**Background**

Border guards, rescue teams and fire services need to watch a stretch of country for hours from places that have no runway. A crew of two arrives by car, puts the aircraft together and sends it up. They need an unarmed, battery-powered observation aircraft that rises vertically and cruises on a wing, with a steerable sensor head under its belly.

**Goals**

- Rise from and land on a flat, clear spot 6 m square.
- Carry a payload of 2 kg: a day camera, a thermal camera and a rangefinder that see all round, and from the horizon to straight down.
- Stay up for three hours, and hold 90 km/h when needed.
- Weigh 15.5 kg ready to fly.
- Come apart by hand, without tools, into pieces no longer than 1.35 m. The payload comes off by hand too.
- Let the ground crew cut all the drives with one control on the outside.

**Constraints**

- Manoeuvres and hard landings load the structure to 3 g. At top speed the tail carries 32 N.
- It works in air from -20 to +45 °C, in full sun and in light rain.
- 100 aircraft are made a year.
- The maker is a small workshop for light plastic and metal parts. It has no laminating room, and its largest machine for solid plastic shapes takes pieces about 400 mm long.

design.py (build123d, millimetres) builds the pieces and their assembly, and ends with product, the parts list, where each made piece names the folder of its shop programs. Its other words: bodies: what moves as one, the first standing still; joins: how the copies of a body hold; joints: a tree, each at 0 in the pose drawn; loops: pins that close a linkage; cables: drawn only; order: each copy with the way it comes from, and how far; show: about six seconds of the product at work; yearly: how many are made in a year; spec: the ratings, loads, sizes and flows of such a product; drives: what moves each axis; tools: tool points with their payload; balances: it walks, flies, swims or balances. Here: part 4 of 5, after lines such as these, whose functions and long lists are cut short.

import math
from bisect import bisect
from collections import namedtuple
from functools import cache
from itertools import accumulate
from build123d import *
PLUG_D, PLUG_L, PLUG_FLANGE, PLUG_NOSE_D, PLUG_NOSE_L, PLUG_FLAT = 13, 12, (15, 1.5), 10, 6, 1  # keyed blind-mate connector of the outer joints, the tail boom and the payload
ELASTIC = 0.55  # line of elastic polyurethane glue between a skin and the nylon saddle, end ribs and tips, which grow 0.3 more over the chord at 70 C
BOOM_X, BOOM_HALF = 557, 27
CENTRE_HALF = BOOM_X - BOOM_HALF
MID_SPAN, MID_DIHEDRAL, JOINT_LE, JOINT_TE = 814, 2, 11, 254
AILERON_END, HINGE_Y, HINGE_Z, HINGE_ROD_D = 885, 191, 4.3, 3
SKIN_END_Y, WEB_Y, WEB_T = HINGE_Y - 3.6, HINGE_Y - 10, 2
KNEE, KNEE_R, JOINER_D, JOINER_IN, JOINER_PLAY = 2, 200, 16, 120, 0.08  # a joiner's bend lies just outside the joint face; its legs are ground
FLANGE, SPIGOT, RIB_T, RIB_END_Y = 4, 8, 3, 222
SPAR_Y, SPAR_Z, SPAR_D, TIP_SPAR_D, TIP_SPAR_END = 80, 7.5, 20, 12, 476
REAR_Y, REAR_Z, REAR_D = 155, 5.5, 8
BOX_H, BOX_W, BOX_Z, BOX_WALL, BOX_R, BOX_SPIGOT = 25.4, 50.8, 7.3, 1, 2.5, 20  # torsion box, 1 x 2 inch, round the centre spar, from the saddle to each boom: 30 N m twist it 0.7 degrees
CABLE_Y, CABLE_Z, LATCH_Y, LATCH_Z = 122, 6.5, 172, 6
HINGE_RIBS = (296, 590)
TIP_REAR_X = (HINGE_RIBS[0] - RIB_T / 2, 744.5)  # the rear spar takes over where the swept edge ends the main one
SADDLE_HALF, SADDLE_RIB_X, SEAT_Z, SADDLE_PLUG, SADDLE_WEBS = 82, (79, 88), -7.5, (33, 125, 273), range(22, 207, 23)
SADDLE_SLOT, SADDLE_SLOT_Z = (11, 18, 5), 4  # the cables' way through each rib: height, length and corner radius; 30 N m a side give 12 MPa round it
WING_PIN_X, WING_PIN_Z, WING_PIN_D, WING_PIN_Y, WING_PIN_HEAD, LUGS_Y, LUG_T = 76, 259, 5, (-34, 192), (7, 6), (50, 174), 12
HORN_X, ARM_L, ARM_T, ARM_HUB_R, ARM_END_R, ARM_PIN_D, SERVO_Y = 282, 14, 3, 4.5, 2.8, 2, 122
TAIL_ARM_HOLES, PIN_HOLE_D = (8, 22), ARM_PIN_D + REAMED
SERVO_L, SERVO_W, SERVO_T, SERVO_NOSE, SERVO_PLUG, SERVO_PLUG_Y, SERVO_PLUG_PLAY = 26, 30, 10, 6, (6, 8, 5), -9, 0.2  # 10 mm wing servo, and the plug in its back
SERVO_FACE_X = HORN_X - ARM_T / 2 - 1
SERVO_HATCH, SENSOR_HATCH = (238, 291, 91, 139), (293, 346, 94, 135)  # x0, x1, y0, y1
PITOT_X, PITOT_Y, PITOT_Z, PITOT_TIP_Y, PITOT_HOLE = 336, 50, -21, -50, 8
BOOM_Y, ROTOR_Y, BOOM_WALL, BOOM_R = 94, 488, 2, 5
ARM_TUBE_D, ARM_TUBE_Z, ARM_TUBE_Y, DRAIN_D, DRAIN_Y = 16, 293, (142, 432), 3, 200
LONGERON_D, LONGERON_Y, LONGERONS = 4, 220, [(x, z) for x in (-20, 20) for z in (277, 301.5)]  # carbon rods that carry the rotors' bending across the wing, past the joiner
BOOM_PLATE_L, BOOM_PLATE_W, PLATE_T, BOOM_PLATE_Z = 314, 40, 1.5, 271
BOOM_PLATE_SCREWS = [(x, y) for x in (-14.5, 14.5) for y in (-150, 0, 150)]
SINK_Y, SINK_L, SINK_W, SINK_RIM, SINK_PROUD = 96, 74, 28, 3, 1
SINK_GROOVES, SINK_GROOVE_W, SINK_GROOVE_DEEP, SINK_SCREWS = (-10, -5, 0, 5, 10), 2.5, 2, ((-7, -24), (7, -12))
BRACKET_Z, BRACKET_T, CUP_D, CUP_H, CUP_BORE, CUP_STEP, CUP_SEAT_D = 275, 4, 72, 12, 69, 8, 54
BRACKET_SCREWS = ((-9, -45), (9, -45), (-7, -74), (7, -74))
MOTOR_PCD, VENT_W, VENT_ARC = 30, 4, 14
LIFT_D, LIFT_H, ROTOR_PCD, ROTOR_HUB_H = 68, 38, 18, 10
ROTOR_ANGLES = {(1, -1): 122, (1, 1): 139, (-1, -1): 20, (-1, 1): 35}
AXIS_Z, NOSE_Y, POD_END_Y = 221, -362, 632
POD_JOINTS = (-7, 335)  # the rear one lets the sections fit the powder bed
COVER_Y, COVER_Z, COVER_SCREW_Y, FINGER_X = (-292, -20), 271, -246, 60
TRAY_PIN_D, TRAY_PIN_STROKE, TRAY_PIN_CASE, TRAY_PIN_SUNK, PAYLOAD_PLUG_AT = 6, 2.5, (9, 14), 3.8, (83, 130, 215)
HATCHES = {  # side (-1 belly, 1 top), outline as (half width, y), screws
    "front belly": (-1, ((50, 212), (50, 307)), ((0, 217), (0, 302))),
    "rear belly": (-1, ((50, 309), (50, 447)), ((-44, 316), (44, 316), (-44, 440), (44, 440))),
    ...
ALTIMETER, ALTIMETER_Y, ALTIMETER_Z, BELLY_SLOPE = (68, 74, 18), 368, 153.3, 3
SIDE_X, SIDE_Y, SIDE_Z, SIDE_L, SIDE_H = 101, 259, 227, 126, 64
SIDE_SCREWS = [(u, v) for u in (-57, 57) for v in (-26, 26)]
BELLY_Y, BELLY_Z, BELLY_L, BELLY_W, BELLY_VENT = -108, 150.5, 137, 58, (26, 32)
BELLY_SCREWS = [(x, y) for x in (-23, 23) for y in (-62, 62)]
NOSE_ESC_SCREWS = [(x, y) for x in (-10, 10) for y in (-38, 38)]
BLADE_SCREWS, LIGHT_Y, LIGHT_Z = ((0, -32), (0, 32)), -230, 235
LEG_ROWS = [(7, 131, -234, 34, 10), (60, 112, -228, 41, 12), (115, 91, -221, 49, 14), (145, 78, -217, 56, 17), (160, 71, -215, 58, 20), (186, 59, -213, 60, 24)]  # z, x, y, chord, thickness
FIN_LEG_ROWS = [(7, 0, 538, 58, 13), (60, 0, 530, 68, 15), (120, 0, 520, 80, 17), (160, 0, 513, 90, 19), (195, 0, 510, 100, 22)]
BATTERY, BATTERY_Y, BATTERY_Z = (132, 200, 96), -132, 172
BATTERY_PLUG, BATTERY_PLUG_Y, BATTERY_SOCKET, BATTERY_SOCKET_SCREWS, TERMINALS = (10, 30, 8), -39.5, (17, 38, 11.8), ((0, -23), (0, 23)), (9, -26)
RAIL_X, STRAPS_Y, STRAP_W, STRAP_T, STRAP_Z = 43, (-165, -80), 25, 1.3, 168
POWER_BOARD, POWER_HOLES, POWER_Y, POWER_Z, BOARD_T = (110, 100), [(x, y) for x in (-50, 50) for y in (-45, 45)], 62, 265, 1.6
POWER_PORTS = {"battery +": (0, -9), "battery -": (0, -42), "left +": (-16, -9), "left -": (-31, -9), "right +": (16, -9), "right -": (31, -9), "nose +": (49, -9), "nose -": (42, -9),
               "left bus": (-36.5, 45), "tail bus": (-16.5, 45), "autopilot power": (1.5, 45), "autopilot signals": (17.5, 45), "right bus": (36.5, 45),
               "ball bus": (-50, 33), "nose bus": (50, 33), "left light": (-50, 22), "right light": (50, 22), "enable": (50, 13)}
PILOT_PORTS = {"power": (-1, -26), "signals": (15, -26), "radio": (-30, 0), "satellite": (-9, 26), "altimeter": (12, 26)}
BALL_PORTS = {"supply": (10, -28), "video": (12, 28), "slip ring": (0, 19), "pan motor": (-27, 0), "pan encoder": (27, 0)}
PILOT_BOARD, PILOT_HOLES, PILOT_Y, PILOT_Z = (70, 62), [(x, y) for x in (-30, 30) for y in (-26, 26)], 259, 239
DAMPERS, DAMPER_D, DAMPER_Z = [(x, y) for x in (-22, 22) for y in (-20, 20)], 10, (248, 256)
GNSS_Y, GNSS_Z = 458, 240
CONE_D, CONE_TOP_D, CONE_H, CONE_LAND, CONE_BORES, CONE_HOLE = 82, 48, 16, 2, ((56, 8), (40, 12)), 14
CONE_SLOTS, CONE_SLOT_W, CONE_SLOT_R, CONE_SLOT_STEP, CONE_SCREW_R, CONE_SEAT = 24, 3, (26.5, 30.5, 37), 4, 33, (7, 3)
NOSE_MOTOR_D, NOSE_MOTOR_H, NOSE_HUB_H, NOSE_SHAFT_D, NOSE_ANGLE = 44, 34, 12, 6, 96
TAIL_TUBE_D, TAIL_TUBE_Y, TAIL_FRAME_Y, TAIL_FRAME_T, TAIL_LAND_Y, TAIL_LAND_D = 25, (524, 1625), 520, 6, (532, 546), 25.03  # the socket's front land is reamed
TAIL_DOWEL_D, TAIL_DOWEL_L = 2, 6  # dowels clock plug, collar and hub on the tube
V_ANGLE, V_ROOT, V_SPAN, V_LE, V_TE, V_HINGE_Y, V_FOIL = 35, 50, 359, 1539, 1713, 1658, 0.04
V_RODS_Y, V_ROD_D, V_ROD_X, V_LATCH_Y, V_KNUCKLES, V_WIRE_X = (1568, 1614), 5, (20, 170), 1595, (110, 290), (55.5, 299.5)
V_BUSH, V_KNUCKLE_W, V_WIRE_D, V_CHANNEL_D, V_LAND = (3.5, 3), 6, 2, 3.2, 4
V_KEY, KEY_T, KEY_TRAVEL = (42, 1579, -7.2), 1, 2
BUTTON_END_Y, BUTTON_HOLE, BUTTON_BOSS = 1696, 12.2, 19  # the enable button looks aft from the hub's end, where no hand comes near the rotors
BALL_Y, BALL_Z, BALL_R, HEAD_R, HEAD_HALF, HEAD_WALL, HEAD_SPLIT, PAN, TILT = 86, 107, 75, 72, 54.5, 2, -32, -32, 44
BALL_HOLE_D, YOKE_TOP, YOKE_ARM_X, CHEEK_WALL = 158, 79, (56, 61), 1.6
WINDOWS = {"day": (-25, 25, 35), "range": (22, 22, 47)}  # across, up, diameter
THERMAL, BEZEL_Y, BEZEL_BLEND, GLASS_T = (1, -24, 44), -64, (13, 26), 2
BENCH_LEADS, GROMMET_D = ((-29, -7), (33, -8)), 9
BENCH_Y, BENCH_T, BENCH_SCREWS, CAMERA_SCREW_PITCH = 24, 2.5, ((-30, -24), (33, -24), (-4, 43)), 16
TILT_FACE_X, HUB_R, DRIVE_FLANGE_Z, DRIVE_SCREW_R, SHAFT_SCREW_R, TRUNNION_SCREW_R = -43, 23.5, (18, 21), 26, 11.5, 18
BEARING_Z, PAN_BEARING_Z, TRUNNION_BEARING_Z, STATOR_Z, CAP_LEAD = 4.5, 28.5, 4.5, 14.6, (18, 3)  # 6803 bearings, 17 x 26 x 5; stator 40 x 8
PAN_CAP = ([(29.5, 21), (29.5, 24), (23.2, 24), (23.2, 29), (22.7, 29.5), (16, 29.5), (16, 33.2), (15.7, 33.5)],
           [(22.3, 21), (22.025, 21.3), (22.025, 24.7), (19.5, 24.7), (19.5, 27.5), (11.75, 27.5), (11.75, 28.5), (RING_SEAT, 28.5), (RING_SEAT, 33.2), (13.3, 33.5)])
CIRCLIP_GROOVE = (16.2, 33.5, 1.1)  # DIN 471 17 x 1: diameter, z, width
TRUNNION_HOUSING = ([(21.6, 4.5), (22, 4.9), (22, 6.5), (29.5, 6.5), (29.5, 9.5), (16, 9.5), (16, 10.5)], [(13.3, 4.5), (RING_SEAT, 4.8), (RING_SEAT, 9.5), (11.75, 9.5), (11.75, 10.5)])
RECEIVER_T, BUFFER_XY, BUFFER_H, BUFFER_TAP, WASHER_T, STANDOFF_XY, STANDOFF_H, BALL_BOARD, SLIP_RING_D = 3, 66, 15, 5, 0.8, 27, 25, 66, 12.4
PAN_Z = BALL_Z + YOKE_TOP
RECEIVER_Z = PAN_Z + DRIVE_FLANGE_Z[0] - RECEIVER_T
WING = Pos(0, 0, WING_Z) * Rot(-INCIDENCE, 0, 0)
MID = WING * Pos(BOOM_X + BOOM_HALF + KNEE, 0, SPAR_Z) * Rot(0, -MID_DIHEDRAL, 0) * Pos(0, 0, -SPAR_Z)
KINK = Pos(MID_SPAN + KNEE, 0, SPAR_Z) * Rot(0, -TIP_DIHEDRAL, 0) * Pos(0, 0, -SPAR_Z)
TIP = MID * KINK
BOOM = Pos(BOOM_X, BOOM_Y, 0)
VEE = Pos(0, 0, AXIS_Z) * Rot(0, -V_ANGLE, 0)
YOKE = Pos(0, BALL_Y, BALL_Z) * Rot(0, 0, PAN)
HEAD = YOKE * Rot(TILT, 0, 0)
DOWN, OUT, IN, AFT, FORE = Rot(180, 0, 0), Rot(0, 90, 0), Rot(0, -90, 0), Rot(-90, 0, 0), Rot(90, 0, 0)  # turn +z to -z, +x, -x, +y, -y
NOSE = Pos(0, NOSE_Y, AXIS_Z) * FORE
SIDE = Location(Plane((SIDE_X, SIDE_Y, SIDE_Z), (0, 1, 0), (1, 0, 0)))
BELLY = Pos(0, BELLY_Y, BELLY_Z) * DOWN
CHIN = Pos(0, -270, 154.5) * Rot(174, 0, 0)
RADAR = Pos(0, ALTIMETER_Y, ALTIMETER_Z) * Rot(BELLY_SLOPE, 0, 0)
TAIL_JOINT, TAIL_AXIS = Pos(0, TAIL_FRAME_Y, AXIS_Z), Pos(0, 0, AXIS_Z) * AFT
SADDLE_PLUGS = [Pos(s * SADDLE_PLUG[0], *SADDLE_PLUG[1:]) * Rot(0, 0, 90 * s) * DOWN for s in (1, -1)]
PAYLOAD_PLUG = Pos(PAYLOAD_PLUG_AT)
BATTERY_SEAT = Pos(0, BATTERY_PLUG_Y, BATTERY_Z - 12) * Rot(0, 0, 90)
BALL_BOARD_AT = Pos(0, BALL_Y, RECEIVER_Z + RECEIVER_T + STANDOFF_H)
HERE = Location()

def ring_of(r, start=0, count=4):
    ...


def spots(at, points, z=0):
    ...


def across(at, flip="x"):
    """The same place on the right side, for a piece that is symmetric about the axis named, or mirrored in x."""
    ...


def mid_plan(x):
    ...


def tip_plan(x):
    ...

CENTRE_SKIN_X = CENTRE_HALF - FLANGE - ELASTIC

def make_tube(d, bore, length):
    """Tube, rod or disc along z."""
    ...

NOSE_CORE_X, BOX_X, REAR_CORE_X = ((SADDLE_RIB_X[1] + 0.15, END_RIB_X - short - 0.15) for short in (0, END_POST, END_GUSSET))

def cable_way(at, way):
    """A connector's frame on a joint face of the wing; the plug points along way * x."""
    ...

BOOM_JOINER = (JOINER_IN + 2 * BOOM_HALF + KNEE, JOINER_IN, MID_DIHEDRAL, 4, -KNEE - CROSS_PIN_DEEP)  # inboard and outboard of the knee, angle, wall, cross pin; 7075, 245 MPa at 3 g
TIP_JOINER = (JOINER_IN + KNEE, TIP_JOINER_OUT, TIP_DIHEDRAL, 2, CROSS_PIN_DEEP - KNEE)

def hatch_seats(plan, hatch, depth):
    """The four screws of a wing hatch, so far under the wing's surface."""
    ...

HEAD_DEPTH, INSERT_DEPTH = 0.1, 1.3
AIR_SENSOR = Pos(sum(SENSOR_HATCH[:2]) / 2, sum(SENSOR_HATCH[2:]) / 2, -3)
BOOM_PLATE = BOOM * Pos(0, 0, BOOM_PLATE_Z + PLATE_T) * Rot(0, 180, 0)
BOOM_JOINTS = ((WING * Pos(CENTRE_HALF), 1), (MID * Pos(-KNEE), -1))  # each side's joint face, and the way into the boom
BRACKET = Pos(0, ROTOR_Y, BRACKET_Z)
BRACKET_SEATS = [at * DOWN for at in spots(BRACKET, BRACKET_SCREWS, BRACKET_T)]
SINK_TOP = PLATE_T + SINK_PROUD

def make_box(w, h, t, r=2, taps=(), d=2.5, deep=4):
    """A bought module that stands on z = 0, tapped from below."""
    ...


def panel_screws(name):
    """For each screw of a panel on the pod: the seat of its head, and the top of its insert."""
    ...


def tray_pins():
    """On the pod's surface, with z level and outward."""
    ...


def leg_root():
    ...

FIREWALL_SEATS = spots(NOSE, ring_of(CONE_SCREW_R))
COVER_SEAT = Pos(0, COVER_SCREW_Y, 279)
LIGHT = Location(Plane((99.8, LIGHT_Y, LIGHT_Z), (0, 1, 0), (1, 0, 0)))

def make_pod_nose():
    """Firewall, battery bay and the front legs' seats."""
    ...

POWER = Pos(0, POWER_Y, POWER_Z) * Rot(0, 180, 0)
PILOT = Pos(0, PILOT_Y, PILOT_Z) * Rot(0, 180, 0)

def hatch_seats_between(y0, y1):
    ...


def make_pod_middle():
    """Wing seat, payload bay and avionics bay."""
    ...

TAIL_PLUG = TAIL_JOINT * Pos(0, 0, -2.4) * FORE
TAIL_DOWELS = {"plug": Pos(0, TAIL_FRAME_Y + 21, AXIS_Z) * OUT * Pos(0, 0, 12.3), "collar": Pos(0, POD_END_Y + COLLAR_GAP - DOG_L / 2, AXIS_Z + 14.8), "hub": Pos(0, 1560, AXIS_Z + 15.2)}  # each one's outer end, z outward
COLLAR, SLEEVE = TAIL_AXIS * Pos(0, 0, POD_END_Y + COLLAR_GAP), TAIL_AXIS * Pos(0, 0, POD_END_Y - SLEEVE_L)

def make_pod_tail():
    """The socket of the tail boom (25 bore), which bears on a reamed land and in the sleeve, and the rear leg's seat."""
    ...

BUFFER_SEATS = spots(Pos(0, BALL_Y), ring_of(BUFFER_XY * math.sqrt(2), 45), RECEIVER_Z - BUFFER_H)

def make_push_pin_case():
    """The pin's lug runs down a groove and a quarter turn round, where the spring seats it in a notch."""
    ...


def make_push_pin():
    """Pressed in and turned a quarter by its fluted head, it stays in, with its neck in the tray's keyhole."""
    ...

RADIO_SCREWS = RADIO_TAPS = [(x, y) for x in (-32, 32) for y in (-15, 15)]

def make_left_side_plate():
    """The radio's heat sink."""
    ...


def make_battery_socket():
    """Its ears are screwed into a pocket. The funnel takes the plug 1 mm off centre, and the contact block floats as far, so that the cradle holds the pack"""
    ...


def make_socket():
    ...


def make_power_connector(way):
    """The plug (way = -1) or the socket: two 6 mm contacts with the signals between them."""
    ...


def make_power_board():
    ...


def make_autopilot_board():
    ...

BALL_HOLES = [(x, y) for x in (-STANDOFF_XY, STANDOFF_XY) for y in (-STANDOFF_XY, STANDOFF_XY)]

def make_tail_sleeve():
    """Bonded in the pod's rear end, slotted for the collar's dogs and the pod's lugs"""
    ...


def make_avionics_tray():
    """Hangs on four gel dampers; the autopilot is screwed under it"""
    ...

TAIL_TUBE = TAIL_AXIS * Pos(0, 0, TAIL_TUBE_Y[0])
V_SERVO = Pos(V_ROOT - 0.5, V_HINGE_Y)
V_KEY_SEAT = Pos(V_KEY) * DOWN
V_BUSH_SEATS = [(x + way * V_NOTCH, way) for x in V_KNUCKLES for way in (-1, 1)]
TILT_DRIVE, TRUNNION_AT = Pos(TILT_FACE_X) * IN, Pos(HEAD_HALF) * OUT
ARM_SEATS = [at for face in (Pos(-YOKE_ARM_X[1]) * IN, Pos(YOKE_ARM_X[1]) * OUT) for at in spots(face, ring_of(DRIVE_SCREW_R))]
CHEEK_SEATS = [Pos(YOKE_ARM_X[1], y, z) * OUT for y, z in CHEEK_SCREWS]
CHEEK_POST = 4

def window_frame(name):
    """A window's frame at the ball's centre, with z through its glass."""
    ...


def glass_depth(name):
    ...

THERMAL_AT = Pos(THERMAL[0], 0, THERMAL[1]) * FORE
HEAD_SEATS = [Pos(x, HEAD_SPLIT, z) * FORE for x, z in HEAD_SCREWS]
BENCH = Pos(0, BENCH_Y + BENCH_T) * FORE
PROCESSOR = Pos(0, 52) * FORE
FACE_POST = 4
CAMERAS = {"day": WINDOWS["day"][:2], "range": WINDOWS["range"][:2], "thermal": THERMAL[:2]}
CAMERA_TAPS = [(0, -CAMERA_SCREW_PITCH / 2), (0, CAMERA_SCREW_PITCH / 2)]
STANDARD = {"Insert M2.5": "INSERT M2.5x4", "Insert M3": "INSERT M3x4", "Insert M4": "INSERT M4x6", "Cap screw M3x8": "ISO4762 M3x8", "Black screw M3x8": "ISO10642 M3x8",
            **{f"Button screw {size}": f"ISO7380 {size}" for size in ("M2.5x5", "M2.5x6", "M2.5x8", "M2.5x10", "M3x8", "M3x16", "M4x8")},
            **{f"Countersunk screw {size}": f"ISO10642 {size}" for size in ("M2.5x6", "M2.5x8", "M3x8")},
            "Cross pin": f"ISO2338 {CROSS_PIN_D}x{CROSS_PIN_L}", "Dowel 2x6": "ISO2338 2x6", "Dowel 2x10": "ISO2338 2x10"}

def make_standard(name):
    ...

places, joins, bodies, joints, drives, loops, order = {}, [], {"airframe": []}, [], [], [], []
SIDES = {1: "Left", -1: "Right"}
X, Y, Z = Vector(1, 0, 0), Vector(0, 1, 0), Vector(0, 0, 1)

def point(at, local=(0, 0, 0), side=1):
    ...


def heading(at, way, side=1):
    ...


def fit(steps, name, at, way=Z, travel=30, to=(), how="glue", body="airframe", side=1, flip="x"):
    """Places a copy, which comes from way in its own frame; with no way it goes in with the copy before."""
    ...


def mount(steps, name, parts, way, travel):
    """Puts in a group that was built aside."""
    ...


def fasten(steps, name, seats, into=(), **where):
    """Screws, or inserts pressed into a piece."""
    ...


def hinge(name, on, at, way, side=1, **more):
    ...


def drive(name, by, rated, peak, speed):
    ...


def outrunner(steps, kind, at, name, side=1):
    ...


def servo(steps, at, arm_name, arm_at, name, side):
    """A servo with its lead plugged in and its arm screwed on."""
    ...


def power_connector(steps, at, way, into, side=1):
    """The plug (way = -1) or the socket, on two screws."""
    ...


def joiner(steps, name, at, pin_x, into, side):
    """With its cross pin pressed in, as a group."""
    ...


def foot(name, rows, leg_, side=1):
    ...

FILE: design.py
def build_pod():
    middle = fit(order, "Pod middle", HERE)
    fasten(order, "Insert M2.5", hatch_seats_between(*POD_JOINTS) + spots(POWER, POWER_HOLES) + spots(SIDE, SIDE_SCREWS) + spots(across(SIDE, "y"), SIDE_SCREWS), middle)
    for at in SADDLE_PLUGS:
        power_connector(order, at, 1, middle)
    fit(order, "Joint socket", PAYLOAD_PLUG, -Z, 16, middle)
    for at in tray_pins():
        fit(order, "Push pin case", at, Z, 20, middle)
        fit(order, "Push pin", at, None)
    fit(order, "Power board", POWER, Z, 140)
    fasten(order, "Button screw M2.5x6", spots(POWER, POWER_HOLES, BOARD_T))
    dampers = [fit(order, "Gel damper", Pos(x, PILOT_Y + y, DAMPER_Z[0]), -Z, 120, middle) for x, y in DAMPERS]
    parts = []
    tray = fit(parts, "Avionics tray", PILOT, to=dampers)
    fasten(parts, "Insert M2.5", spots(PILOT, PILOT_HOLES), tray)
    fit(parts, "Autopilot board", PILOT)
    fasten(parts, "Button screw M2.5x6", spots(PILOT, PILOT_HOLES, BOARD_T))
    mount(order, "autopilot", parts, [0, 0, -1], 120)

    nose = fit(order, "Pod nose", HERE, -Y, 30, middle)
    leg_seats = panel_screws("front leg")[1]
    fasten(order, "Insert M3", FIREWALL_SEATS + leg_seats + [across(at) for at in leg_seats], nose)
    fasten(order, "Insert M2.5", spots(BELLY, BELLY_SCREWS) + spots(CHIN, BLADE_SCREWS) + spots(BATTERY_SEAT, BATTERY_SOCKET_SCREWS), nose)
    fasten(order, "Insert M4", [COVER_SEAT], nose)
    order[-1] = {"put": [fit(order, "Battery socket", BATTERY_SEAT)], "path": [[0, 0, 50], [0, -30, 0], [0, 0, 90]]}
    fasten(order, "Button screw M2.5x8", spots(BATTERY_SEAT, BATTERY_SOCKET_SCREWS, 3))
    tail = fit(order, "Pod tail", HERE, Y, 30, middle)
    fasten(order, "Insert M2.5", hatch_seats_between(POD_JOINTS[1], POD_END_Y), tail)
    fasten(order, "Insert M3", panel_screws("rear leg")[1], tail)
    fit(order, "Joint socket", TAIL_PLUG, -Z, 150, tail)
    fit(order, "Tail sleeve", SLEEVE, to=tail)
    fit(order, "Satellite receiver", Pos(0, GNSS_Y, GNSS_Z), Z, 40, tail)

    parts = []
    fit(parts, "Left side plate", SIDE)
    fit(parts, "Radio", SIDE * Rot(0, 180, 0))
    fasten(parts, "Button screw M2.5x5", spots(SIDE, RADIO_SCREWS, PLATE_T))
    mount(order, "radio", parts, [1, 0, 0], 40)
    right = across(SIDE, "y")
    fit(order, "Right side plate", right, Z, 40)
    fasten(order, "Button screw M2.5x6", spots(SIDE, SIDE_SCREWS, PLATE_T) + spots(right, SIDE_SCREWS, PLATE_T))
    for name, (side, _, _) in HATCHES.items():
        hatch = fit(order, f"{name.capitalize()} hatch", HERE, Z * side, 45)
        fasten(order, "Button screw M2.5x6", panel_screws(name)[0])
        if name == "rear belly":
            fit(order, "Radar altimeter", RADAR * Pos(0, 0, -1.2), -Z, 40, hatch)

    parts, motor = [], NOSE * Pos(0, 0, CONE_H)
    fit(parts, "Nose cone", NOSE)
    drive("nose propeller", outrunner(parts, "Nose motor", motor, "nose propeller"), 0.7, 1.3, 42000)
    hinge("nose propeller", "airframe", motor, Z)
    fasten(parts, "Cap screw M3x8", [at * DOWN for at in spots(motor, ring_of(MOTOR_PCD / 2, 45), -4)])
    mount(order, "nose drive", parts, [0, -1, 0], 30)
    fasten(order, "Cap screw M3x8", spots(NOSE, ring_of(CONE_SCREW_R), CONE_SEAT[1]))
    fit(order, "Nose propeller", motor * Pos(0, 0, NOSE_MOTOR_H) * Rot(0, 0, NOSE_ANGLE), body="nose propeller")
    fit(order, "Spinner nut", motor * Pos(0, 0, NOSE_MOTOR_H + NOSE_HUB_H), body="nose propeller")
    parts = []
    fit(parts, "Belly plate", BELLY)
    fit(parts, "Nose controller", BELLY * DOWN)
    fasten(parts, "Button screw M2.5x5", spots(BELLY, NOSE_ESC_SCREWS, PLATE_T))
    mount(order, "nose controller", parts, [0, 0, -1], 30)
    fasten(order, "Button screw M2.5x6", spots(BELLY, BELLY_SCREWS, PLATE_T))
    parts = []
    fit(parts, "Aerial", CHIN, -Z, 40, fit(parts, "Chin blade", CHIN))
    mount(order, "aerial", parts, heading(CHIN, Z), 20)
    fasten(order, "Button screw M2.5x6", spots(CHIN, BLADE_SCREWS, 2))
    for side, hand in SIDES.items():
        bezel = fit(order, "Light bezel", LIGHT, to=nose, side=side)
        fit(order, f"{hand} light", LIGHT, to=bezel, side=side)
        leg_ = fit(order, f"{hand} leg", HERE, Plane(leg_root()).z_dir, side=side)
        fasten(order, "Button screw M3x8", panel_screws("front leg")[0], side=side)
        foot("Front foot", LEG_ROWS, leg_, side)
    leg_ = fit(order, "Rear leg", HERE, -Z)
    fasten(order, "Button screw M3x8", panel_screws("rear leg")[0])
    foot("Rear foot", FIN_LEG_ROWS, leg_)
    return nose, tail


def bearing(steps, at, way, seat, fixed, turning):
    fit(steps, "Bearing outer ring", at, way, 12, seat, "glue", fixed)
    return fit(steps, "Bearing inner ring", at, None, body=turning)


def ball_drive(steps, name, fixed_at, turning_at, on):
    """Housing, bearing, stator, shaft and rotor of one axis."""
    housing = fit(steps, "Drive housing", fixed_at, body=on)
    inner = bearing(steps, fixed_at * Pos(0, 0, BEARING_Z), -Z, housing, on, name)
    stator = fit(steps, "Ball motor stator", fixed_at * Pos(0, 0, STATOR_Z), Z, 20, housing, body=on)
    shaft = fit(steps, f"{name.capitalize()} shaft", turning_at, -Z, 45, inner, "press", name)
    drive(name, [stator, fit(steps, "Ball motor rotor", turning_at * Pos(0, 0, STATOR_Z), Z, 35, shaft, body=name)], 0.1, 0.28, 120)
    return shaft


def build_ball():
    steps, parts, fixed, turning = [], [], Pos(0, BALL_Y, PAN_Z), YOKE * Pos(0, 0, YOKE_TOP)
    fit(steps, "Receiver", Pos(0, BALL_Y, RECEIVER_Z))
    shaft = ball_drive(parts, "pan", fixed, turning, "airframe")
    cap = fit(parts, "Pan cap", fixed)
    joins.append([bearing(parts, fixed * Pos(0, 0, PAN_BEARING_Z), Z, cap, "airframe", "pan"), shaft, "glue"])
    fit(parts, "Circlip", turning * Pos(0, 0, CIRCLIP_GROOVE[1]), Z, 10, shaft, "snap", "pan")
    fit(parts, "Encoder ring", turning * Pos(0, 0, 35.5), Z, 10, shaft, body="pan")
    fit(parts, "Encoder reader", fixed * Pos(16.2, 0, PAN_CAP[0][-1][1]), Z, 10, cap)
    mount(steps, "pan drive", parts, [0, 0, 1], 30)
    fasten(steps, "Button screw M2.5x10", spots(fixed, ring_of(DRIVE_SCREW_R), PAN_CAP[0][1][1]))
    fasten(steps, "Standoff", spots(BALL_BOARD_AT, BALL_HOLES, -STANDOFF_H))
    board = fit(steps, "Ball board", BALL_BOARD_AT)
    fasten(steps, "Button screw M3x8", spots(BALL_BOARD_AT, BALL_HOLES, BOARD_T))
    fit(steps, "Slip ring stator", BALL_BOARD_AT * Pos(0, 0, BOARD_T), Z, 35, board)
    fit(steps, "Slip ring rotor", BALL_BOARD_AT * Pos(0, 0, BOARD_T), None, to=shaft, body="pan")
    hinge("pan", "airframe", YOKE, Z)

    yoke = fit(steps, "Yoke", YOKE, -Z, body="pan")
    fasten(steps, "Button screw M2.5x8", [at * DOWN for at in spots(YOKE, ring_of(SHAFT_SCREW_R, 45), YOKE_TOP - 5)], body="pan")
    fasten(steps, "Insert M2.5", [YOKE * at for at in ARM_SEATS + CHEEK_SEATS + [Rot(0, 0, 180) * at for at in CHEEK_SEATS]], yoke, body="pan")
    parts, trunnion_screws = [], ring_of(TRUNNION_SCREW_R, 45)
    ball = fit(parts, "Ball body", HEAD, body="tilt")
    fasten(parts, "Insert M2.5", [HEAD * at for at in HEAD_SEATS + spots(BENCH, BENCH_SCREWS) + spots(TRUNNION_AT, trunnion_screws)], ball, body="tilt")
    fit(parts, "Video processor", HEAD * PROCESSOR, Z, 100, ball, body="tilt")
    mount(steps, "ball body", parts, [0, 0, -1], 150)
    parts = []
    ball_drive(parts, "tilt", YOKE * TILT_DRIVE, HEAD * TILT_DRIVE, "pan")
    mount(steps, "tilt drive", parts, heading(YOKE, -X), 40)
    fasten(steps, "Button screw M2.5x8", spots(YOKE * TILT_DRIVE, ring_of(DRIVE_SCREW_R), DRIVE_FLANGE_Z[1]), body="pan")
    fasten(steps, "Button screw M2.5x5", [at * DOWN for at in spots(HEAD * TILT_DRIVE, ring_of(SHAFT_SCREW_R, 45), -2)], body="tilt")
    trunnion = fit(steps, "Trunnion", HEAD * TRUNNION_AT, body="tilt")
    fasten(steps, "Button screw M2.5x6", spots(HEAD * TRUNNION_AT, trunnion_screws, 2), body="tilt")
    parts = []
    housing = fit(parts, "Trunnion housing", YOKE * TRUNNION_AT, body="pan")
    joins.append([bearing(parts, YOKE * TRUNNION_AT * Pos(0, 0, TRUNNION_BEARING_Z), -Z, housing, "pan", "tilt"), trunnion, "press"])
    mount(steps, "trunnion bearing", parts, heading(YOKE, X), 30)
    fasten(steps, "Button screw M2.5x8", spots(YOKE * TRUNNION_AT, ring_of(DRIVE_SCREW_R), TRUNNION_HOUSING[0][4][1]), body="pan")
    fit(steps, "Encoder ring", HEAD * TRUNNION_AT * Pos(0, 0, 10.9), Z, 10, trunnion, body="tilt")
    fit(steps, "Encoder reader", YOKE * TRUNNION_AT * Rot(0, 0, 135) * Pos(16.2, 0, TRUNNION_HOUSING[0][-1][1]), Z, 10, housing, body="pan")
    hinge("tilt", "pan", YOKE, X, range=[-20 - TILT, 110 - TILT])
    parts, bench = [], HEAD * BENCH
    fit(parts, "Camera bench", bench, body="tilt")
    for at in spots(bench, BENCH_LEADS):
        fit(parts, "Grommet", at, Z, 10, body="tilt")
    for name, piece in (("day", "Day camera"), ("range", "Rangefinder"), ("thermal", "Thermal camera")):
        fit(parts, piece, bench * Pos(*CAMERAS[name], BENCH_T), body="tilt")
        fasten(parts, "Button screw M2.5x6", [at * DOWN for at in spots(bench * Pos(CAMERAS[name]), CAMERA_TAPS)], body="tilt")
    mount(steps, "cameras", parts, heading(bench, Z), 70)
    fasten(steps, "Button screw M2.5x6", spots(bench, BENCH_SCREWS, BENCH_T), body="tilt")
    face = fit(steps, "Ball face", HEAD, -Y, 45, body="tilt")
    fasten(steps, "Button screw M2.5x8", [HEAD * at * Pos(0, 0, FACE_POST) for at in HEAD_SEATS], body="tilt")
    for name in WINDOWS:
        fit(steps, f"{name.capitalize()} window", HEAD * window_frame(name) * Pos(0, 0, glass_depth(name)), to=face, body="tilt")
    fit(steps, "Thermal window", HEAD * THERMAL_AT * Pos(0, 0, -BEZEL_Y - GLASS_T - 1), to=face, body="tilt")
    for at in (YOKE, YOKE * Rot(0, 0, 180)):
        fit(steps, "Cheek", at, X, body="pan")
        fasten(steps, "Button screw M2.5x8", [at * seat * Pos(0, 0, CHEEK_POST) for seat in CHEEK_SEATS], body="pan")

    parts = []
    tray = fit(parts, "Payload tray", HERE)
    fasten(parts, "Insert M4", BUFFER_SEATS, tray)
    fit(parts, "Joint plug", PAYLOAD_PLUG, to=tray)
    for at in BUFFER_SEATS:
        fit(parts, "Buffer lower plate", at)
        fit(parts, "Buffer rubber", at, None)
        fit(parts, "Buffer upper plate", at * Pos(0, 0, BUFFER_H) * DOWN, None)
    mount(parts, "ball", steps, [0, 0, 1], 200)
    fasten(parts, "Washer M4", [at * Pos(0, 0, BUFFER_H + RECEIVER_T) for at in BUFFER_SEATS])
    fasten(parts, "Button screw M4x8", [at * Pos(0, 0, BUFFER_H + RECEIVER_T + WASHER_T) for at in BUFFER_SEATS])
    mount(order, "payload", parts, [0, 0, -1], 110)
    order[-1]["aside"] = {f"Push pin-{k}": heading(at, Z * -TRAY_PIN_STROKE) for k, at in enumerate(tray_pins(), 1)}  # each pressed in by its stroke


def build_tail(pod_tail):
    steps = []
    tube = fit(steps, "Tail boom", TAIL_TUBE)
    on_tube = {"collar": fit(steps, "Tail collar", COLLAR, -Z, 130, tube), "plug": fit(steps, "Tail plug", HERE, -Y, 40, tube), "hub": fit(steps, "Tail hub", HERE, Y, 120, tube)}
    for name, at in TAIL_DOWELS.items():
        fit(steps, "Dowel 2x6", at * Pos(0, 0, -TAIL_DOWEL_L), Z, 10, [tube, on_tube[name]])
    fit(steps, "Joint plug", TAIL_PLUG, Z, 30, on_tube["plug"])
    hub = on_tube["hub"]
    fit(steps, "Enable button", TAIL_AXIS * Pos(0, 0, BUTTON_END_Y), to=hub)
    joins.append([on_tube["plug"], pod_tail, "snap"])
    for side, hand in SIDES.items():
        name, parts, along = f"{hand.lower()} ruddervator", [], heading(VEE, X, side)
        arm_at = VEE * V_SERVO * Pos(1) * OUT
        case, arm = servo(parts, VEE * V_SERVO, "Tail servo arm", arm_at, name, side)
        for r in TAIL_ARM_HOLES:
            fit(parts, "Dowel 2x10", arm_at * Pos(0, r), Z, 15, arm, "press", name, side)
        joins.append([case, hub, "glue"])
        mount(steps, f"{name} servo", parts, along, 40)
        fasten(steps, "Insert M2.5", [VEE * V_KEY_SEAT], hub, side=side)
        fit(steps, "Latch key", VEE * V_KEY_SEAT, side=side)
        fasten(steps, "Button screw M2.5x6", [VEE * V_KEY_SEAT * Pos(0, 0, KEY_T)], side=side)
    mount(order, "tail", steps, [0, 1, 0], 150)
    for side, hand in SIDES.items():
        name, parts, flap = f"{hand.lower()} ruddervator", [], []
        panel = fit(parts, "Tail panel", VEE, to=hub, how="snap", side=side, flip="z")
        for y in V_RODS_Y:
            fit(parts, "Tail rod", VEE * Pos(V_ROD_X[0], y) * OUT, -Z, 160, panel, side=side)
        for x in V_KNUCKLES:
            fit(parts, "Tail bush", along_span(VEE, x - V_KNUCKLE_W / 2, V_HINGE_Y, 0), -Z, 6, panel, side=side)
        surface_ = fit(flap, "Ruddervator", VEE, body=name, side=side, flip="z")
        for x, way in V_BUSH_SEATS:  # into the notch, then along the hinge
            bush = fit(flap, "Tail bush", along_span(VEE, x + min(way, 0) * V_BUSH[1], V_HINGE_Y, 0), to=surface_, body=name, side=side)
            flap[-1] = {"put": [bush], "path": [heading(VEE, X * (-way * (V_BUSH[1] + 1)), side), [0, -10, 0]]}
        mount(parts, name, flap, [0, 1, 0], 20)
        fit(parts, "Hinge wire", VEE * Pos(V_WIRE_X[0], V_HINGE_Y) * OUT, -Z, 330, surface_, "press", name, side)
        mount(order, f"{hand.lower()} tail panel", parts, heading(VEE, X, side), 45)
        hinge(name, "airframe", VEE * Pos(V_KNUCKLES[0], V_HINGE_Y), X, side, range=[-25, 25])


def along_span(at, x, y, z):
    return at * Pos(x, y, z) * OUT


def twist_pin(steps, at, way, into, side):
    fit(steps, "Twist pin", at * Pos(0, REAR_Y, REAR_Z) * (OUT if way > 0 else IN), to=into, side=side)


def top_skin(steps, name, at, to, side=1):
    """It comes from ahead, passes under the latch's button, and is then pressed down on its glue."""
    steps[-1] = {"put": [fit(steps, name, at, to=to, side=side)], "path": [heading(at, move, side) for move in ((0, 0, 1.5), (0, -95, 15.5), (0, 0, 30))]}


def build_centre_wing():
    steps = []
    saddle = fit(steps, "Saddle", HERE)
    spars = [fit(steps, name, along_span(WING, 0.5 - CENTRE_HALF, y, z), Z, 650, saddle) for name, y, z in (("Centre spar", SPAR_Y, SPAR_Z), ("Centre rear spar", REAR_Y, REAR_Z))]
    for at in SADDLE_PLUGS:
        power_connector(steps, at, -1, saddle)
    ribs, skins, ends = [saddle], [], {}
    for side, hand in SIDES.items():
        box = fit(steps, "Torsion box", along_span(WING, BOX_X[0], SPAR_Y, BOX_Z), Z, 460, saddle, side=side)
        ends[side] = fit(steps, f"{hand} centre end rib", WING, X, 40, [*spars, box], side=side)
        power_connector(steps, cable_way(WING * Pos(CENTRE_HALF), 1), -1, ends[side], side)
        twist_pin(steps, WING * Pos(CENTRE_HALF), 1, spars[1], side)
        cores = [fit(steps, name, WING * Pos(sum(span) / 2), Z, 35, to, side=side) for name, span, to in (("Centre nose core", NOSE_CORE_X, box), ("Centre rear core", REAR_CORE_X, [box, spars[1]]))]
        skins.append(fit(steps, "Centre bottom skin", WING * Pos(SADDLE_HALF + ELASTIC if side > 0 else -CENTRE_SKIN_X), -Z, 45, [saddle, box, *cores, ends[side]]))
        ribs += [box, *cores, ends[side]]
    top_skin(steps, "Centre top skin", WING, ribs + skins)
    mount(order, "centre wing", steps, [0, 0, 1], 50)
    pins = [fit(order, "Wing pin", Pos(s * WING_PIN_X, WING_PIN_Y[0], WING_PIN_Z) * AFT) for s in SIDES]
    order[-2:] = [{"put": [pin], "path": [[0, WING_PIN_Y[0] - WING_PIN_Y[1] - 1, 0], [0, 0, 60]]} for pin in pins]  # down through the battery bay, then aft
    return ends

def build_boom(side, end_rib_):
    steps, hand = [], SIDES[side]
    boom = fit(steps, f"{hand} boom", HERE, to=end_rib_, how="snap", side=side)
    bar_ = joiner(steps, "Boom joiner", WING * Pos(BOOM_X + BOOM_HALF + KNEE, SPAR_Y, SPAR_Z), BOOM_JOINER[-1], boom, side)
    steps.append({"put": [f"@{bar_}"], "from": [side, 0, 0], "travel": 200})
    rods = [fit(steps, "Longeron", BOOM * Pos(x, -LONGERON_Y, z) * AFT, Z, 2 * LONGERON_Y, boom, side=side) for x, z in LONGERONS]
    (inner, _), (outer, _) = BOOM_JOINTS
    power_connector(steps, cable_way(inner, 1), 1, boom, side)
    fit(steps, "Joint socket", cable_way(outer, -1), -Z, 20, boom, side=side)
    for at, way in BOOM_JOINTS:  # bonded in a jig that stands on the joiner and sets the slot's height
        fit(steps, "Twist bush", at * Pos(way * 0.3, REAR_Y, REAR_Z) * (OUT if way > 0 else IN), -Z, 15, boom, side=side)
    fasten(steps, "Insert M2.5", spots(BOOM_PLATE, BOOM_PLATE_SCREWS), boom, side=side)
    parts = []
    plate_ = fit(parts, "Boom plate", BOOM_PLATE, side=side)
    for turn in (0, 180):
        at = BOOM_PLATE * Rot(0, 0, turn) * Pos(0, SINK_Y)
        at = at if side > 0 else across(at)
        fit(parts, "Heat sink", at, -Z, 15, plate_)
        fit(parts, "Lift controller", at * Pos(0, 0, -PLATE_T) * Rot(0, 180, 0), Z, 15)
        fasten(parts, "Countersunk screw M2.5x8", spots(at, SINK_SCREWS, SINK_TOP))
    mount(steps, f"{hand.lower()} controllers", parts, [0, 0, -1], 25)
    fasten(steps, "Button screw M2.5x6", spots(BOOM_PLATE, BOOM_PLATE_SCREWS, PLATE_T), side=side)
    for way, end in ((-1, "front"), (1, "rear")):
        at, name, parts = Pos(side * BOOM_X, BOOM_Y) * Rot(0, 0, 90 - 90 * way), f"{hand.lower()} {end} rotor", []
        arm = fit(parts, "Boom arm", at, to=[boom, *rods])
        fit(parts, "Arm tube", at * Pos(0, ARM_TUBE_Y[0], ARM_TUBE_Z) * AFT, -Z, 290, [arm, boom])
        fasten(parts, "Insert M3", [at * seat for seat in BRACKET_SEATS], arm)
        fit(parts, "Motor bracket", at * BRACKET, -Z)
        fasten(parts, "Countersunk screw M3x8", [seat * DOWN for seat in spots(at * BRACKET, BRACKET_SCREWS)])
        motor = at * BRACKET * Pos(0, 0, BRACKET_T)
        spun = Pos(motor.position) * Rot(0, 0, ROTOR_ANGLES[side, way])
        stator = fit(parts, "Lift motor stator", motor, Z, 45)
        fit(parts, "Lift motor magnet ring", spun, None, body=name)
        drive(name, [stator, fit(parts, "Lift motor bell", spun, None, body=name)], 1.1, 2.2, 39000)  # thrust coefficient 0.063: 41 N and 1.05 N m at 4850 rpm in hover, 74 N and 1.9 N m at 6500
        hinge(name, "airframe", motor, Z * (side * way))
        fasten(parts, "Black screw M3x8", [seat * DOWN for seat in spots(at * BRACKET, ring_of(MOTOR_PCD / 2, 45))])
        fit(parts, "Anticlockwise rotor" if side * way > 0 else "Clockwise rotor", spun * Pos(0, 0, LIFT_H), body=name)
        fasten(parts, "Button screw M3x16", spots(spun, ring_of(ROTOR_PCD / 2), LIFT_H + ROTOR_HUB_H), body=name)
        mount(steps, f"{hand.lower()} {end} arm", parts, [0, way, 0], 60)
    mount(order, f"{hand.lower()} boom", steps, [side, 0, 0], 140)
    return boom


def build_mid_panel(side, boom):
    steps, hand = [], SIDES[side]
    root = fit(steps, f"{hand} mid root rib", MID, to=boom, how="snap", side=side)
    spars = [fit(steps, name, along_span(MID, x, y, z), Z, 30, root, side=side) for name, x, y, z in (("Mid spar", KNEE, SPAR_Y, SPAR_Z), ("Mid rear spar", -1.5, REAR_Y, REAR_Z))]
    end = fit(steps, f"{hand} mid end rib", MID, X, 30, spars, side=side)
    fit(steps, "Joint plug", cable_way(MID * Pos(-KNEE), -1), to=root, side=side)
    fit(steps, "Joint socket", cable_way(MID * Pos(MID_SPAN), -1), -Z, 20, end, side=side)
    twist_pin(steps, MID * Pos(-KNEE), -1, spars[1], side)
    bottom = fit(steps, f"{hand} mid bottom skin", MID, -Z, 30, [root, end], side=side)
    if side < 0:
        frame = fit(steps, "Sensor frame", MID, Z, 40, bottom, side=side)
    core = fit(steps, f"{hand} mid core", MID, Z, 35, [*spars, bottom], side=side)
    top_skin(steps, f"{hand} mid top skin", MID, [root, core, end, bottom], side)
    if side < 0:
        fasten(steps, "Insert M2.5", [MID * at for at in hatch_seats(mid_plan, SENSOR_HATCH, INSERT_DEPTH)], frame, side=side)
        parts = []
        cover = fit(parts, "Sensor cover", MID, side=side)
        fit(parts, "Air sensor", MID * AIR_SENSOR, to=cover, side=side)
        mount(steps, "air sensor", parts, heading(MID, -Z, side), 25)
        fasten(steps, "Button screw M2.5x5", [MID * at for at in hatch_seats(mid_plan, SENSOR_HATCH, HEAD_DEPTH)], side=side)
        base, at = fit(steps, "Pitot base", MID, -Z, 15, bottom, side=side), MID * Pos(PITOT_X, PITOT_Y, PITOT_Z)
        fit(steps, "Pitot tube", at * FORE, Z, 40, fit(steps, "Pitot post", at, -Z, 15, base, side=side), side=side)
    mount(order, f"{hand.lower()} mid panel", steps, heading(MID, X, side), 140)
    return end


def build_tip_panel(side, end_rib_):
    steps, hand = [], SIDES[side]
    aileron, arm_body, rod_body = (f"{hand.lower()} aileron{word}" for word in ("", " servo", " pushrod"))
    root = fit(steps, f"{hand} tip root rib", MID * Pos(MID_SPAN), to=end_rib_, how="snap", side=side)
    bar_ = joiner(steps, "Tip joiner", MID * Pos(MID_SPAN + KNEE, SPAR_Y, SPAR_Z), TIP_JOINER[-1], root, side)
    steps.append({"put": [f"@{bar_}"], "from": heading(TIP, -X, side), "travel": 130})
    spar = fit(steps, "Tip spar", along_span(TIP, 10, SPAR_Y, SPAR_Z), Z, 120, bar_, side=side)
    ribs = [fit(steps, "Hinge rib 1", TIP * Pos(HINGE_RIBS[0]), X, TIP_SPAR_END - HINGE_RIBS[0] + 20, spar, side=side)]
    rear_spar = fit(steps, "Tip rear spar", along_span(TIP, TIP_REAR_X[0], REAR_Y, HINGE_Z), Z, 20, ribs, side=side)
    ribs += [fit(steps, "Hinge rib 2", TIP * Pos(HINGE_RIBS[1]), X, TIP_REAR_X[1] - HINGE_RIBS[1] + 20, rear_spar, side=side)]
    for x, rib in zip(HINGE_RIBS, ribs):  # bonded in with the rod through both
        fit(steps, "Aileron bush", along_span(TIP, x - RIB_T / 2, HINGE_Y, HINGE_Z), Z, 6, rib, side=side)
    web_ = fit(steps, "Hinge web", TIP * Pos(0, WEB_Y + WEB_T / 2), -Z, 30, ribs, side=side, flip="y")
    bottom = fit(steps, f"{hand} tip bottom skin", TIP, -Z, 30, [root, *ribs, web_], side=side)
    frame = fit(steps, f"{hand} servo frame", TIP, Z, 40, bottom, side=side)
    cap = fit(steps, f"{hand} wing tip", TIP, X, 20, bottom, side=side)
    cores = [fit(steps, f"{hand} tip core {k}", TIP, Z, 35, [*spars, web_, bottom], side=side) for k, spars in enumerate(([bar_, spar], [spar, rear_spar], [rear_spar]), 1)]
    top = fit(steps, f"{hand} tip top skin", TIP, Z, 40, [root, *ribs, *cores, web_, cap, bottom], side=side)
    fit(steps, "Servo blister", TIP * Pos(HORN_X), to=top, side=side)
    fit(steps, "Joint plug", cable_way(MID * Pos(MID_SPAN), -1), to=root, side=side)
    twist_pin(steps, MID * Pos(MID_SPAN), -1, root, side)
    parts = []
    lengths = [fit(parts, f"{hand} aileron {word}", TIP, X, 20, body=aileron, side=side) for word in ("root", "middle", "tip")]
    joins.extend([a, b, "glue"] for a, b in zip(lengths, lengths[1:]))
    mount(steps, aileron, parts, heading(TIP, Y, side), 30)
    fit(steps, "Aileron rod", along_span(TIP, 0, HINGE_Y, HINGE_Z), -Z, 910, lengths[1], "press", aileron, side)  # dry, so that it can be drawn out again
    fasten(steps, "Insert M2.5", [TIP * at for at in hatch_seats(tip_plan, SERVO_HATCH, INSERT_DEPTH)], frame, side=side)
    parts, cradle, at = [], [], TIP * Pos(SERVO_FACE_X, SERVO_Y, HINGE_Z)
    case, arm = servo(parts, at, "Servo arm", at * Pos(1) * Rot(-90, 0, 0) * OUT, arm_body, side)
    fit(cradle, f"{hand} servo cover", TIP, to=case, side=side)
    mount(cradle, arm_body, parts, heading(TIP, Z, side), 30)
    mount(steps, f"{hand.lower()} servo cover", cradle, heading(TIP, -Z, side), 25)
    fasten(steps, "Button screw M2.5x5", [TIP * at for at in hatch_seats(tip_plan, SERVO_HATCH, HEAD_DEPTH)], side=side)
    front, rear = (TIP * Pos(HORN_X, y, HINGE_Z - ARM_L) for y in (SERVO_Y, HINGE_Y))
    pushrod = fit(steps, "Pushrod", front, -Z, 15, body=rod_body, side=side)
    fit(steps, "Dowel 2x6", along_span(front, -3, 0, 0), Z, 10, arm, "press", arm_body, side)
    fit(steps, "Dowel 2x6", along_span(rear, -3, 0, 0), Z, 10, pushrod, "press", rod_body, side)
    hinge(arm_body, "airframe", at, X, side, range=[-20, 20])
    hinge(rod_body, arm_body, front, X, side)
    hinge(aileron, "airframe", TIP * Pos(HINGE_RIBS[0], HINGE_Y, HINGE_Z), X, side)
    loops.append({"between": [rod_body, aileron], "at": point(rear, side=side), "axis": heading(TIP, X, side)})
    mount(order, f"{hand.lower()} tip panel", steps, heading(MID, X, side), 140)


def build_aircraft():
    nose, tail = build_pod()
    build_ball()
    build_tail(tail)
    ends = build_centre_wing()
    for side in SIDES:
        build_tip_panel(side, build_mid_panel(side, build_boom(side, ends[side])))
    battery = fit(order, "Battery", Pos(0, BATTERY_Y, BATTERY_Z), Z, 130)
    for y in STRAPS_Y:
        order[-1] = {"put": [fit(order, "Battery strap", Pos(0, y), to=[battery, nose], how="tie")], "in_place": "threaded"}
    order[-1] = {"put": [fit(order, "Battery cover", HERE)], "turn": {"at": [0, COVER_Y[1], 283], "axis": [-1, 0, 0], "angle": 0.9}, "path": [[0, -7, 0], [0, 0, 50]]}
    fit(order, "Thumb screw", Pos(0, COVER_SCREW_Y, 285.5))
    wire_pod()
    wire_ball()
    for side in SIDES:
        wire_wing(side)


# ======== Cables
RED, BLACK, BUS, PHASE, HOSE = "red rubber", "black rubber", "grey rubber", "#3a5a9a rubber", "white rubber"
SERVO_LEAD = (BLACK, RED, BUS, BUS)
cables = []


def cable(d, finishes, corners, beside=(1, 0, 0), at=HERE, body="airframe", side=1):
    """Cores that lie side by side, straight from corner to corner with round bends."""
    finishes, corners = [finishes] if isinstance(finishes, str) else finishes, [Vector(point(at, p, side)) for p in corners]
    offsets = [(k - (len(finishes) - 1) / 2) * (d + 0.1) for k in range(len(finishes))]
    runs = [(b - a).normalized() for a, b in zip(corners, corners[1:])]
    lateral = Vector(heading(at, beside, side))
    stations = [(corners[0], runs[0], lateral)]
    for corner, a, b in zip(corners[1:], runs, runs[1:]):
        normal = a.cross(b).normalized()
        tangent = (3.1 * d + offsets[-1] * lateral.cross(normal).length) * math.tan(math.radians(a.get_angle(b)) / 2)
        stations.append((corner - a * tangent, a, lateral))
        lateral = lateral.rotate(Axis((0, 0, 0), normal), a.get_angle(b))
        stations.append((corner + b * tangent, b, lateral))
    stations.append((corners[-1], runs[-1], lateral))
    for finish, offset in zip(finishes, offsets):
        cables.append({"d": d, "finish": finish, "through": [[body, [round(v, 2) for v in p + n * offset], [round(v, 4) for v in way]] for p, way, n in stations]})


def port(board, spot, rise=0):
    return Vector(point(board, (*spot, BOARD_T + rise)))


def level(p, z):
    return p.X, p.Y, z


def wire_pod():
    pad = lambda name: port(POWER, POWER_PORTS[name])
    plug = lambda name: port(POWER, POWER_PORTS[name], 4)
    pilot = lambda name: port(PILOT, PILOT_PORTS[name], 3)
    for way, finish, name in ((1, RED, "battery +"), (-1, BLACK, "battery -")):
        x, y = TERMINALS[0] * way, TERMINALS[1]
        cable(8, finish, [(x, y, BATTERY_SEAT.position.Z + 8.5), (x, y, 195), level(pad(name), 245), pad(name)])
    for side, hand in SIDES.items():
        x, y, z = side * SADDLE_PLUG[0], SADDLE_PLUG[1], SADDLE_PLUG[2] - PLUG_L + 0.5
        for finish, name, contact in ((RED, f"{hand.lower()} +", x - side * 10), (BLACK, f"{hand.lower()} -", x + side * 10)):
            cable(5, finish, [pad(name), level(pad(name), 245.5), (contact, y, 245.5), (contact, y, z)])
        cable(3, BUS, [plug(f"{hand.lower()} bus"), level(plug(f"{hand.lower()} bus"), 249.8), (x, y + 3, 249.8), (x, y + 3, z)])
        light = plug(f"{hand.lower()} light")
        cable(2, BUS, [(side * 92, LIGHT_Y, LIGHT_Z), (side * 82, LIGHT_Y, LIGHT_Z), (side * 82, -21, LIGHT_Z), (side * 56, -21, LIGHT_Z), (side * 56, 10, 246), level(light, 246), light])
    for finish, name, x, y in ((RED, "nose +", -30, -74), (BLACK, "nose -", -34, -82)):
        cable(3, finish, [pad(name), level(pad(name), 250), (x, -16, 250), (x, -16, 163), (x, y, 160), (-17.5, y, 160)])
    cable(2, BUS, [plug("nose bus"), level(plug("nose bus"), 246), (-38, -18, 246), (-38, -18, 163), (-38, -90, 160), (-17.5, -90, 160)])
    cable(2.5, [PHASE] * 3, [(0, BELLY_Y - 45.5, 163), (0, -240, 166), (0, -335, AXIS_Z), (0, NOSE_Y - CONE_H - 0.5, AXIS_Z)])
    cable(1.2, BUS, [(0, BELLY_Y - 45.5, 160.8), (0, -240, 163.8), (0, -335, AXIS_Z - 2.2), (0, NOSE_Y - CONE_H - 0.5, AXIS_Z - 2.2)])  # rotor position
    for name in ("power", "signals"):
        x = pilot(name).X
        cable(3, BUS, [plug(f"autopilot {name}"), level(plug(f"autopilot {name}"), 243), (x, 200, 236), (x, 215, 220), level(pilot(name), 220), pilot(name)])
    cable(3, BUS, [plug("tail bus"), level(plug("tail bus"), 241), (16, 205, 210), (16, 380, 210), (0, 470, AXIS_Z - 2.4), (0, TAIL_FRAME_Y - PLUG_L + 0.5, AXIS_Z - 2.4)])
    cable(2, BUS, [plug("enable"), level(plug("enable"), 243), (-50, 200, 236), (-62, 299, 227), (-4, 480, AXIS_Z - 2.4), (-4, TAIL_FRAME_Y - PLUG_L + 0.5, AXIS_Z - 2.4)])
    cable(2, BUS, [(0, TAIL_FRAME_Y + PLUG_L - 0.5, AXIS_Z - 7), (0, 1625, AXIS_Z - 7), (0, 1665, AXIS_Z), (0, BUTTON_END_Y - 20, AXIS_Z)])  # under the servo leads, to the enable button
    cable(3, BUS, [pilot("radio"), level(pilot("radio"), SIDE_Z - 8), (SIDE_X - 13.5, pilot("radio").Y, SIDE_Z - 8)])
    cable(2.5, BUS, [pilot("altimeter"), level(pilot("altimeter"), 205), (-14, ALTIMETER_Y, 195), (-14, ALTIMETER_Y, ALTIMETER_Z + 16)])
    cable(2.5, BUS, [pilot("satellite"), level(pilot("satellite"), 222), (4, 350, 222), (0, 410, GNSS_Z + 6), (0, GNSS_Y - 19.5, GNSS_Z + 6)])
    cable(2, BLACK, [(SIDE_X - 13.5, 225, 238), (58, 225, 238), (58, 0, 238), (30, -18, 238), (30, -18, 164), (28, -225, 164), (0, -258, 170), point(CHIN, (0, 0, -14)), point(CHIN, (0, 0, 0.5))])
    ball = lambda name: port(BALL_BOARD_AT, BALL_PORTS[name], 4)
    x, y, z = PAYLOAD_PLUG_AT
    socket, post = z + PLUG_L - 0.5, z - PLUG_L + 0.5
    cable(2.5, BUS, [plug("ball bus"), level(plug("ball bus"), 242), (x, y - 2, 242), (x, y - 2, socket)])
    cable(2.5, BLACK, [(x, y + 2, socket), (x, y + 2, 234.5), (52, 180, 234.5), (52, 235, 228), (SIDE_X - 13.5, 235, 228)])
    for finish, name, dy, way in ((BUS, "supply", -1.4, [(52, ball("supply").Y, 238)]), (BLACK, "video", 1.4, [])):  # these two go with the payload
        cable(2.5, finish, [(x, y + dy, post), (x, y + dy, 194), (x - 19, y + dy, 194), (x - 19, y + dy, 238), *way, ball(name) + Z * (name == "supply")])
    top = BALL_BOARD_AT.position.Z + BOARD_T
    cable(2.5, BUS, [(0, BALL_Y, top + 2), (0, BALL_Y, top + 13), level(ball("slip ring"), top + 13), ball("slip ring")])
    x = -CAP_LEAD[0]
    cable(2, PHASE, [(x, BALL_Y, PAN_Z + 26), (x, BALL_Y, 223), (-40, BALL_Y, 223), (-40, BALL_Y, 242), level(ball("pan motor"), 242), ball("pan motor")])
    cable(2, BUS, [(19, BALL_Y, 222), (40, BALL_Y, 222), (40, BALL_Y, 242), level(ball("pan encoder"), 242), ball("pan encoder")])
    for side in SIDES:  # folded in the boom, with 90 mm of slack to draw a servo out
        end, z = Vector(point(VEE * V_SERVO, (0.5 - SERVO_L - SERVO_PLUG[0], SERVO_PLUG_Y, 0))), AXIS_Z + 2.4 * side
        fold = [(-5, 1450), (-7, 1520), (0, 1520), (0, 1480), (7, 1480), (7, 1530), (1.5, 1600)]
        cable(1, SERVO_LEAD, [(1.5, TAIL_FRAME_Y + PLUG_L - 0.5, AXIS_Z - 2.4), (1.5, 560, AXIS_Z - 2.4), *[(x, y, z) for x, y in fold], (1.5, end.Y, AXIS_Z + 1.5 * math.tan(math.radians(V_ANGLE))), end], Z, side=side)


def wire_ball():
    """From the slip ring through the yoke, and on through the hollow trunnion."""
    rotor, groove = BALL_BOARD_AT.position.Z + BOARD_T - 24.5 - BALL_Z, YOKE_TOP - 5.5
    cable(2, PHASE, [(-3.5, 0, rotor), (-3.5, 0, groove), (-67, 0, groove), (-68.6, 0, 40), (-68.6, 0, 18)], at=YOKE, body="pan")
    reader = Vector(point(TRUNNION_AT * Rot(0, 0, 135), (19, 0, 13)))
    cable(1.5, BUS, [(3, 2.1, rotor), (3, 2.1, groove), (67, 2.1, groove), (reader.X, reader.Y, 32), reader], at=YOKE, body="pan")
    for finish, offset in ((RED, -1.3), (BLACK, 0), (BUS, 1.3)):
        y = offset - 0.9
        cable(1.2, finish, [(3.5, y, rotor), (3.5, y, groove), (67, y, groove), (71.3, offset, 25), (71.3, offset, 0), (65, offset, 0)], at=YOKE, body="pan")
        cable(1.2, finish, [(52, 0, -offset), (44.5, 0, -offset), (44.5, 44, -offset), (24.5, 44, -offset)], at=HEAD, body="tilt")
        inside = cables.pop()
        cables[-1]["through"] += inside["through"]
    (day_x, day_z), (x, z) = BENCH_LEADS
    for x, z, end in ((day_x, day_z, (day_x, 10, 10.5)), (x, z + 1.2, (x, 10, 3.5)), (x, z - 1.2, (21.5, 10, z - 1.2))):
        cable(1.4, BUS, [(math.copysign(24.5, x), 44, z), (x, 44, z), (x, 10, z), end], at=HEAD, body="tilt")


def wire_wing(side):
    x, y, z = SADDLE_PLUG
    start = (WING.inverse() * Pos(x + 10, y, z + 9.4)).position
    for finish, d, offset in ((RED, 5, -4), (BUS, 2.8, 0), (BLACK, 5, 4)):
        cable(d, finish, [start + Y * offset, (60, start.Y + offset, start.Z), (90, start.Y + offset, SADDLE_SLOT_Z), (160, CABLE_Y + offset, CABLE_Z), (CENTRE_HALF - PLUG_L + 0.5, CABLE_Y + offset, CABLE_Z)], at=WING, side=side)
    socket, far = Vector(point(WING, (CENTRE_HALF + PLUG_L - 0.5, CABLE_Y, CABLE_Z))), Vector(point(MID, (0.5 - KNEE - PLUG_L, CABLE_Y, CABLE_Z)))
    esc_z, low = BOOM_PLATE_Z + 2 * PLATE_T, BOOM_PLATE_Z + PLATE_T + 3.8
    cable(2.5, BUS, [socket, far], side=side)
    for way in (-1, 1):
        for finish, d, x, dy, dz in ((RED, 3, 554, 4.4, -1.6), (BLACK, 3, 558, 4.4, 1.6), (BUS, 2, 562, 1.8, 4.6)):
            start = socket + Vector(0, way * dy, dz)
            run = [(x, 94, low), (x, 62, low), (x, 40, esc_z + 4)] if way < 0 else [(x, 146, esc_z + 4.5)]
            cable(d, finish, [start, (x, start.Y, start.Z), *run, (x, BOOM_Y + way * (SINK_Y - 33.5), run[-1][2])], side=side)
        z, end = ARM_TUBE_Z - 1, BRACKET_Z + BRACKET_T + 3.6
        run = [(SINK_Y + 20, esc_z + 8.5), (SINK_Y + 20, z), (ARM_TUBE_Y[1] - 1, z - 1), (ARM_TUBE_Y[1] + 13, end), (ROTOR_Y - 24.3, end)]
        cable(2.5, [PHASE] * 3, [(0, way * y, z) for y, z in run], at=BOOM, side=side)
        cable(1.2, BUS, [(0, way * (y + dy), z + dz) for (y, z), dy, dz in zip(run, (-2, -2, 0.8, 0.8, 0), (0, 1.9, 1.9, 1.9, 1.9))], at=BOOM, side=side)  # rotor position
    root, end = (PLUG_L - KNEE - 0.5, CABLE_Y, CABLE_Z), (MID_SPAN - PLUG_L + 0.5, CABLE_Y, CABLE_Z)
    if side > 0:
        cable(3, BUS, [root, end], at=MID)
    else:
        x, y, z = AIR_SENSOR.position
        cable(3, BUS, [root, (x - 45, CABLE_Y, CABLE_Z - 3), (x - 28, CABLE_Y - 2, 3), (x - 11.5, CABLE_Y - 2, 3)], at=MID, side=side)
        cable(3, BUS, [(x + 11.5, CABLE_Y - 2, 3), (x + 28, CABLE_Y - 2, 3), (x + 45, CABLE_Y, CABLE_Z - 3), end], at=MID, side=side)
        cable(2, [HOSE] * 2, [(PITOT_X, PITOT_Y, PITOT_Z + 3.8), (PITOT_X, PITOT_Y, 10), (PITOT_X - 5, 68, 18.9), (PITOT_X - 10, 92, 18.9), (PITOT_X - 10, y, z + 8.5)], at=MID, side=side)
    plug = point(KINK.inverse(), (MID_SPAN + PLUG_L - 0.5, CABLE_Y, CABLE_Z))
    y = SERVO_Y + SERVO_PLUG_Y
    fold = [(120, y + 14), (200, y + 14), (200, y + 7), (165, y + 7), (165, y), (SERVO_FACE_X - SERVO_L - SERVO_PLUG[0] + 0.5, y)]  # slack, to take the cover off
    cable(1, SERVO_LEAD, [plug, *[(x, y, HINGE_Z) for x, y in fold]], Z, TIP, side=side)


def copies(name, piece):
    return [at * piece for at in places[name]]


GREY, PALE, DARK = "#8a9092 paint", "#cdc7b8 paint", "#1d1d1f paint"
BLACK_ANODISED, CLEAR_ANODISED, CARBON = "black anodised", "clear anodised aluminium", "#202124 plastic"


def made(material, finish, *names, **more):
    return {name: {"folder": name.lower().replace(" ", "_"), "material": material, "finish": finish, **more} for name in names}


def handed(*names):
    return [f"{hand} {name}" for name in names for hand in SIDES.values()]


def bought(what, material, finish, grams, *threads, **more):
    return {"bought": what, "material": material, "finish": finish, "grams": grams, **({"threads": list(threads)} if threads else {}), **more}


def thread(d, xy, z0, z1, male=False, pitch=None):
    return {"male": male, "d": d, "pitch": pitch or {2.5: 0.45, 3: 0.5, 4: 0.7, 6: 1}[d], "from": [*xy, z0], "to": [*xy, z1]}


def carbon(d, bore, length, fits):
    what = f"roll-wrapped carbon tube {d:g} x {bore}" if bore else f"carbon rod {d}"
    return bought(f"{what}, {length:g} long, {fits}, ends chamfered", "carbon fibre", CARBON, round(math.pi / 4 * (d * d - bore * bore) * length * 0.00155, 1))


def parked(side, way):
    """Five turns of a lift rotor, and on until its blades lie along the boom."""
    return 1800 + (90 - ROTOR_ANGLES[side, way]) * side * way % 180


if __name__ == "__main__":
    build_aircraft()
    assembly = Compound(children=[
        *copies("Pod middle", make_pod_middle()),  # Pod middle
        *copies("Insert M2.5", make_standard(STANDARD["Insert M2.5"])),  # Insert M2.5
        *copies("Power socket", make_power_connector(1)),  # Power socket
        *copies("Countersunk screw M2.5x6", make_standard(STANDARD["Countersunk screw M2.5x6"])),  # Countersunk screw M2.5x6
        *copies("Joint socket", make_socket()),  # Joint socket
        *copies("Push pin case", make_push_pin_case()),  # Push pin case
        *copies("Push pin", make_push_pin()),  # Push pin
        *copies("Power board", make_power_board()),  # Power board
        *copies("Button screw M2.5x6", make_standard(STANDARD["Button screw M2.5x6"])),  # Button screw M2.5x6
        *copies("Gel damper", make_tube(DAMPER_D, 0, DAMPER_Z[1] - DAMPER_Z[0])),  # Gel damper
        *copies("Avionics tray", make_avionics_tray()),  # Avionics tray
        *copies("Autopilot board", make_autopilot_board()),  # Autopilot board
        *copies("Pod nose", make_pod_nose()),  # Pod nose
        *copies("Insert M3", make_standard(STANDARD["Insert M3"])),  # Insert M3
        *copies("Insert M4", make_standard(STANDARD["Insert M4"])),  # Insert M4
        *copies("Battery socket", make_battery_socket()),  # Battery socket
        *copies("Pod tail", make_pod_tail()),  # Pod tail
        *copies("Tail sleeve", make_tail_sleeve()),  # Tail sleeve
        *copies("Satellite receiver", make_box(40, 40, 13, 12)),  # Satellite receiver
        *copies("Left side plate", make_left_side_plate()),  # Left side plate
        *copies("Radio", make_box(84, 46, 14, taps=RADIO_TAPS)),  # Radio
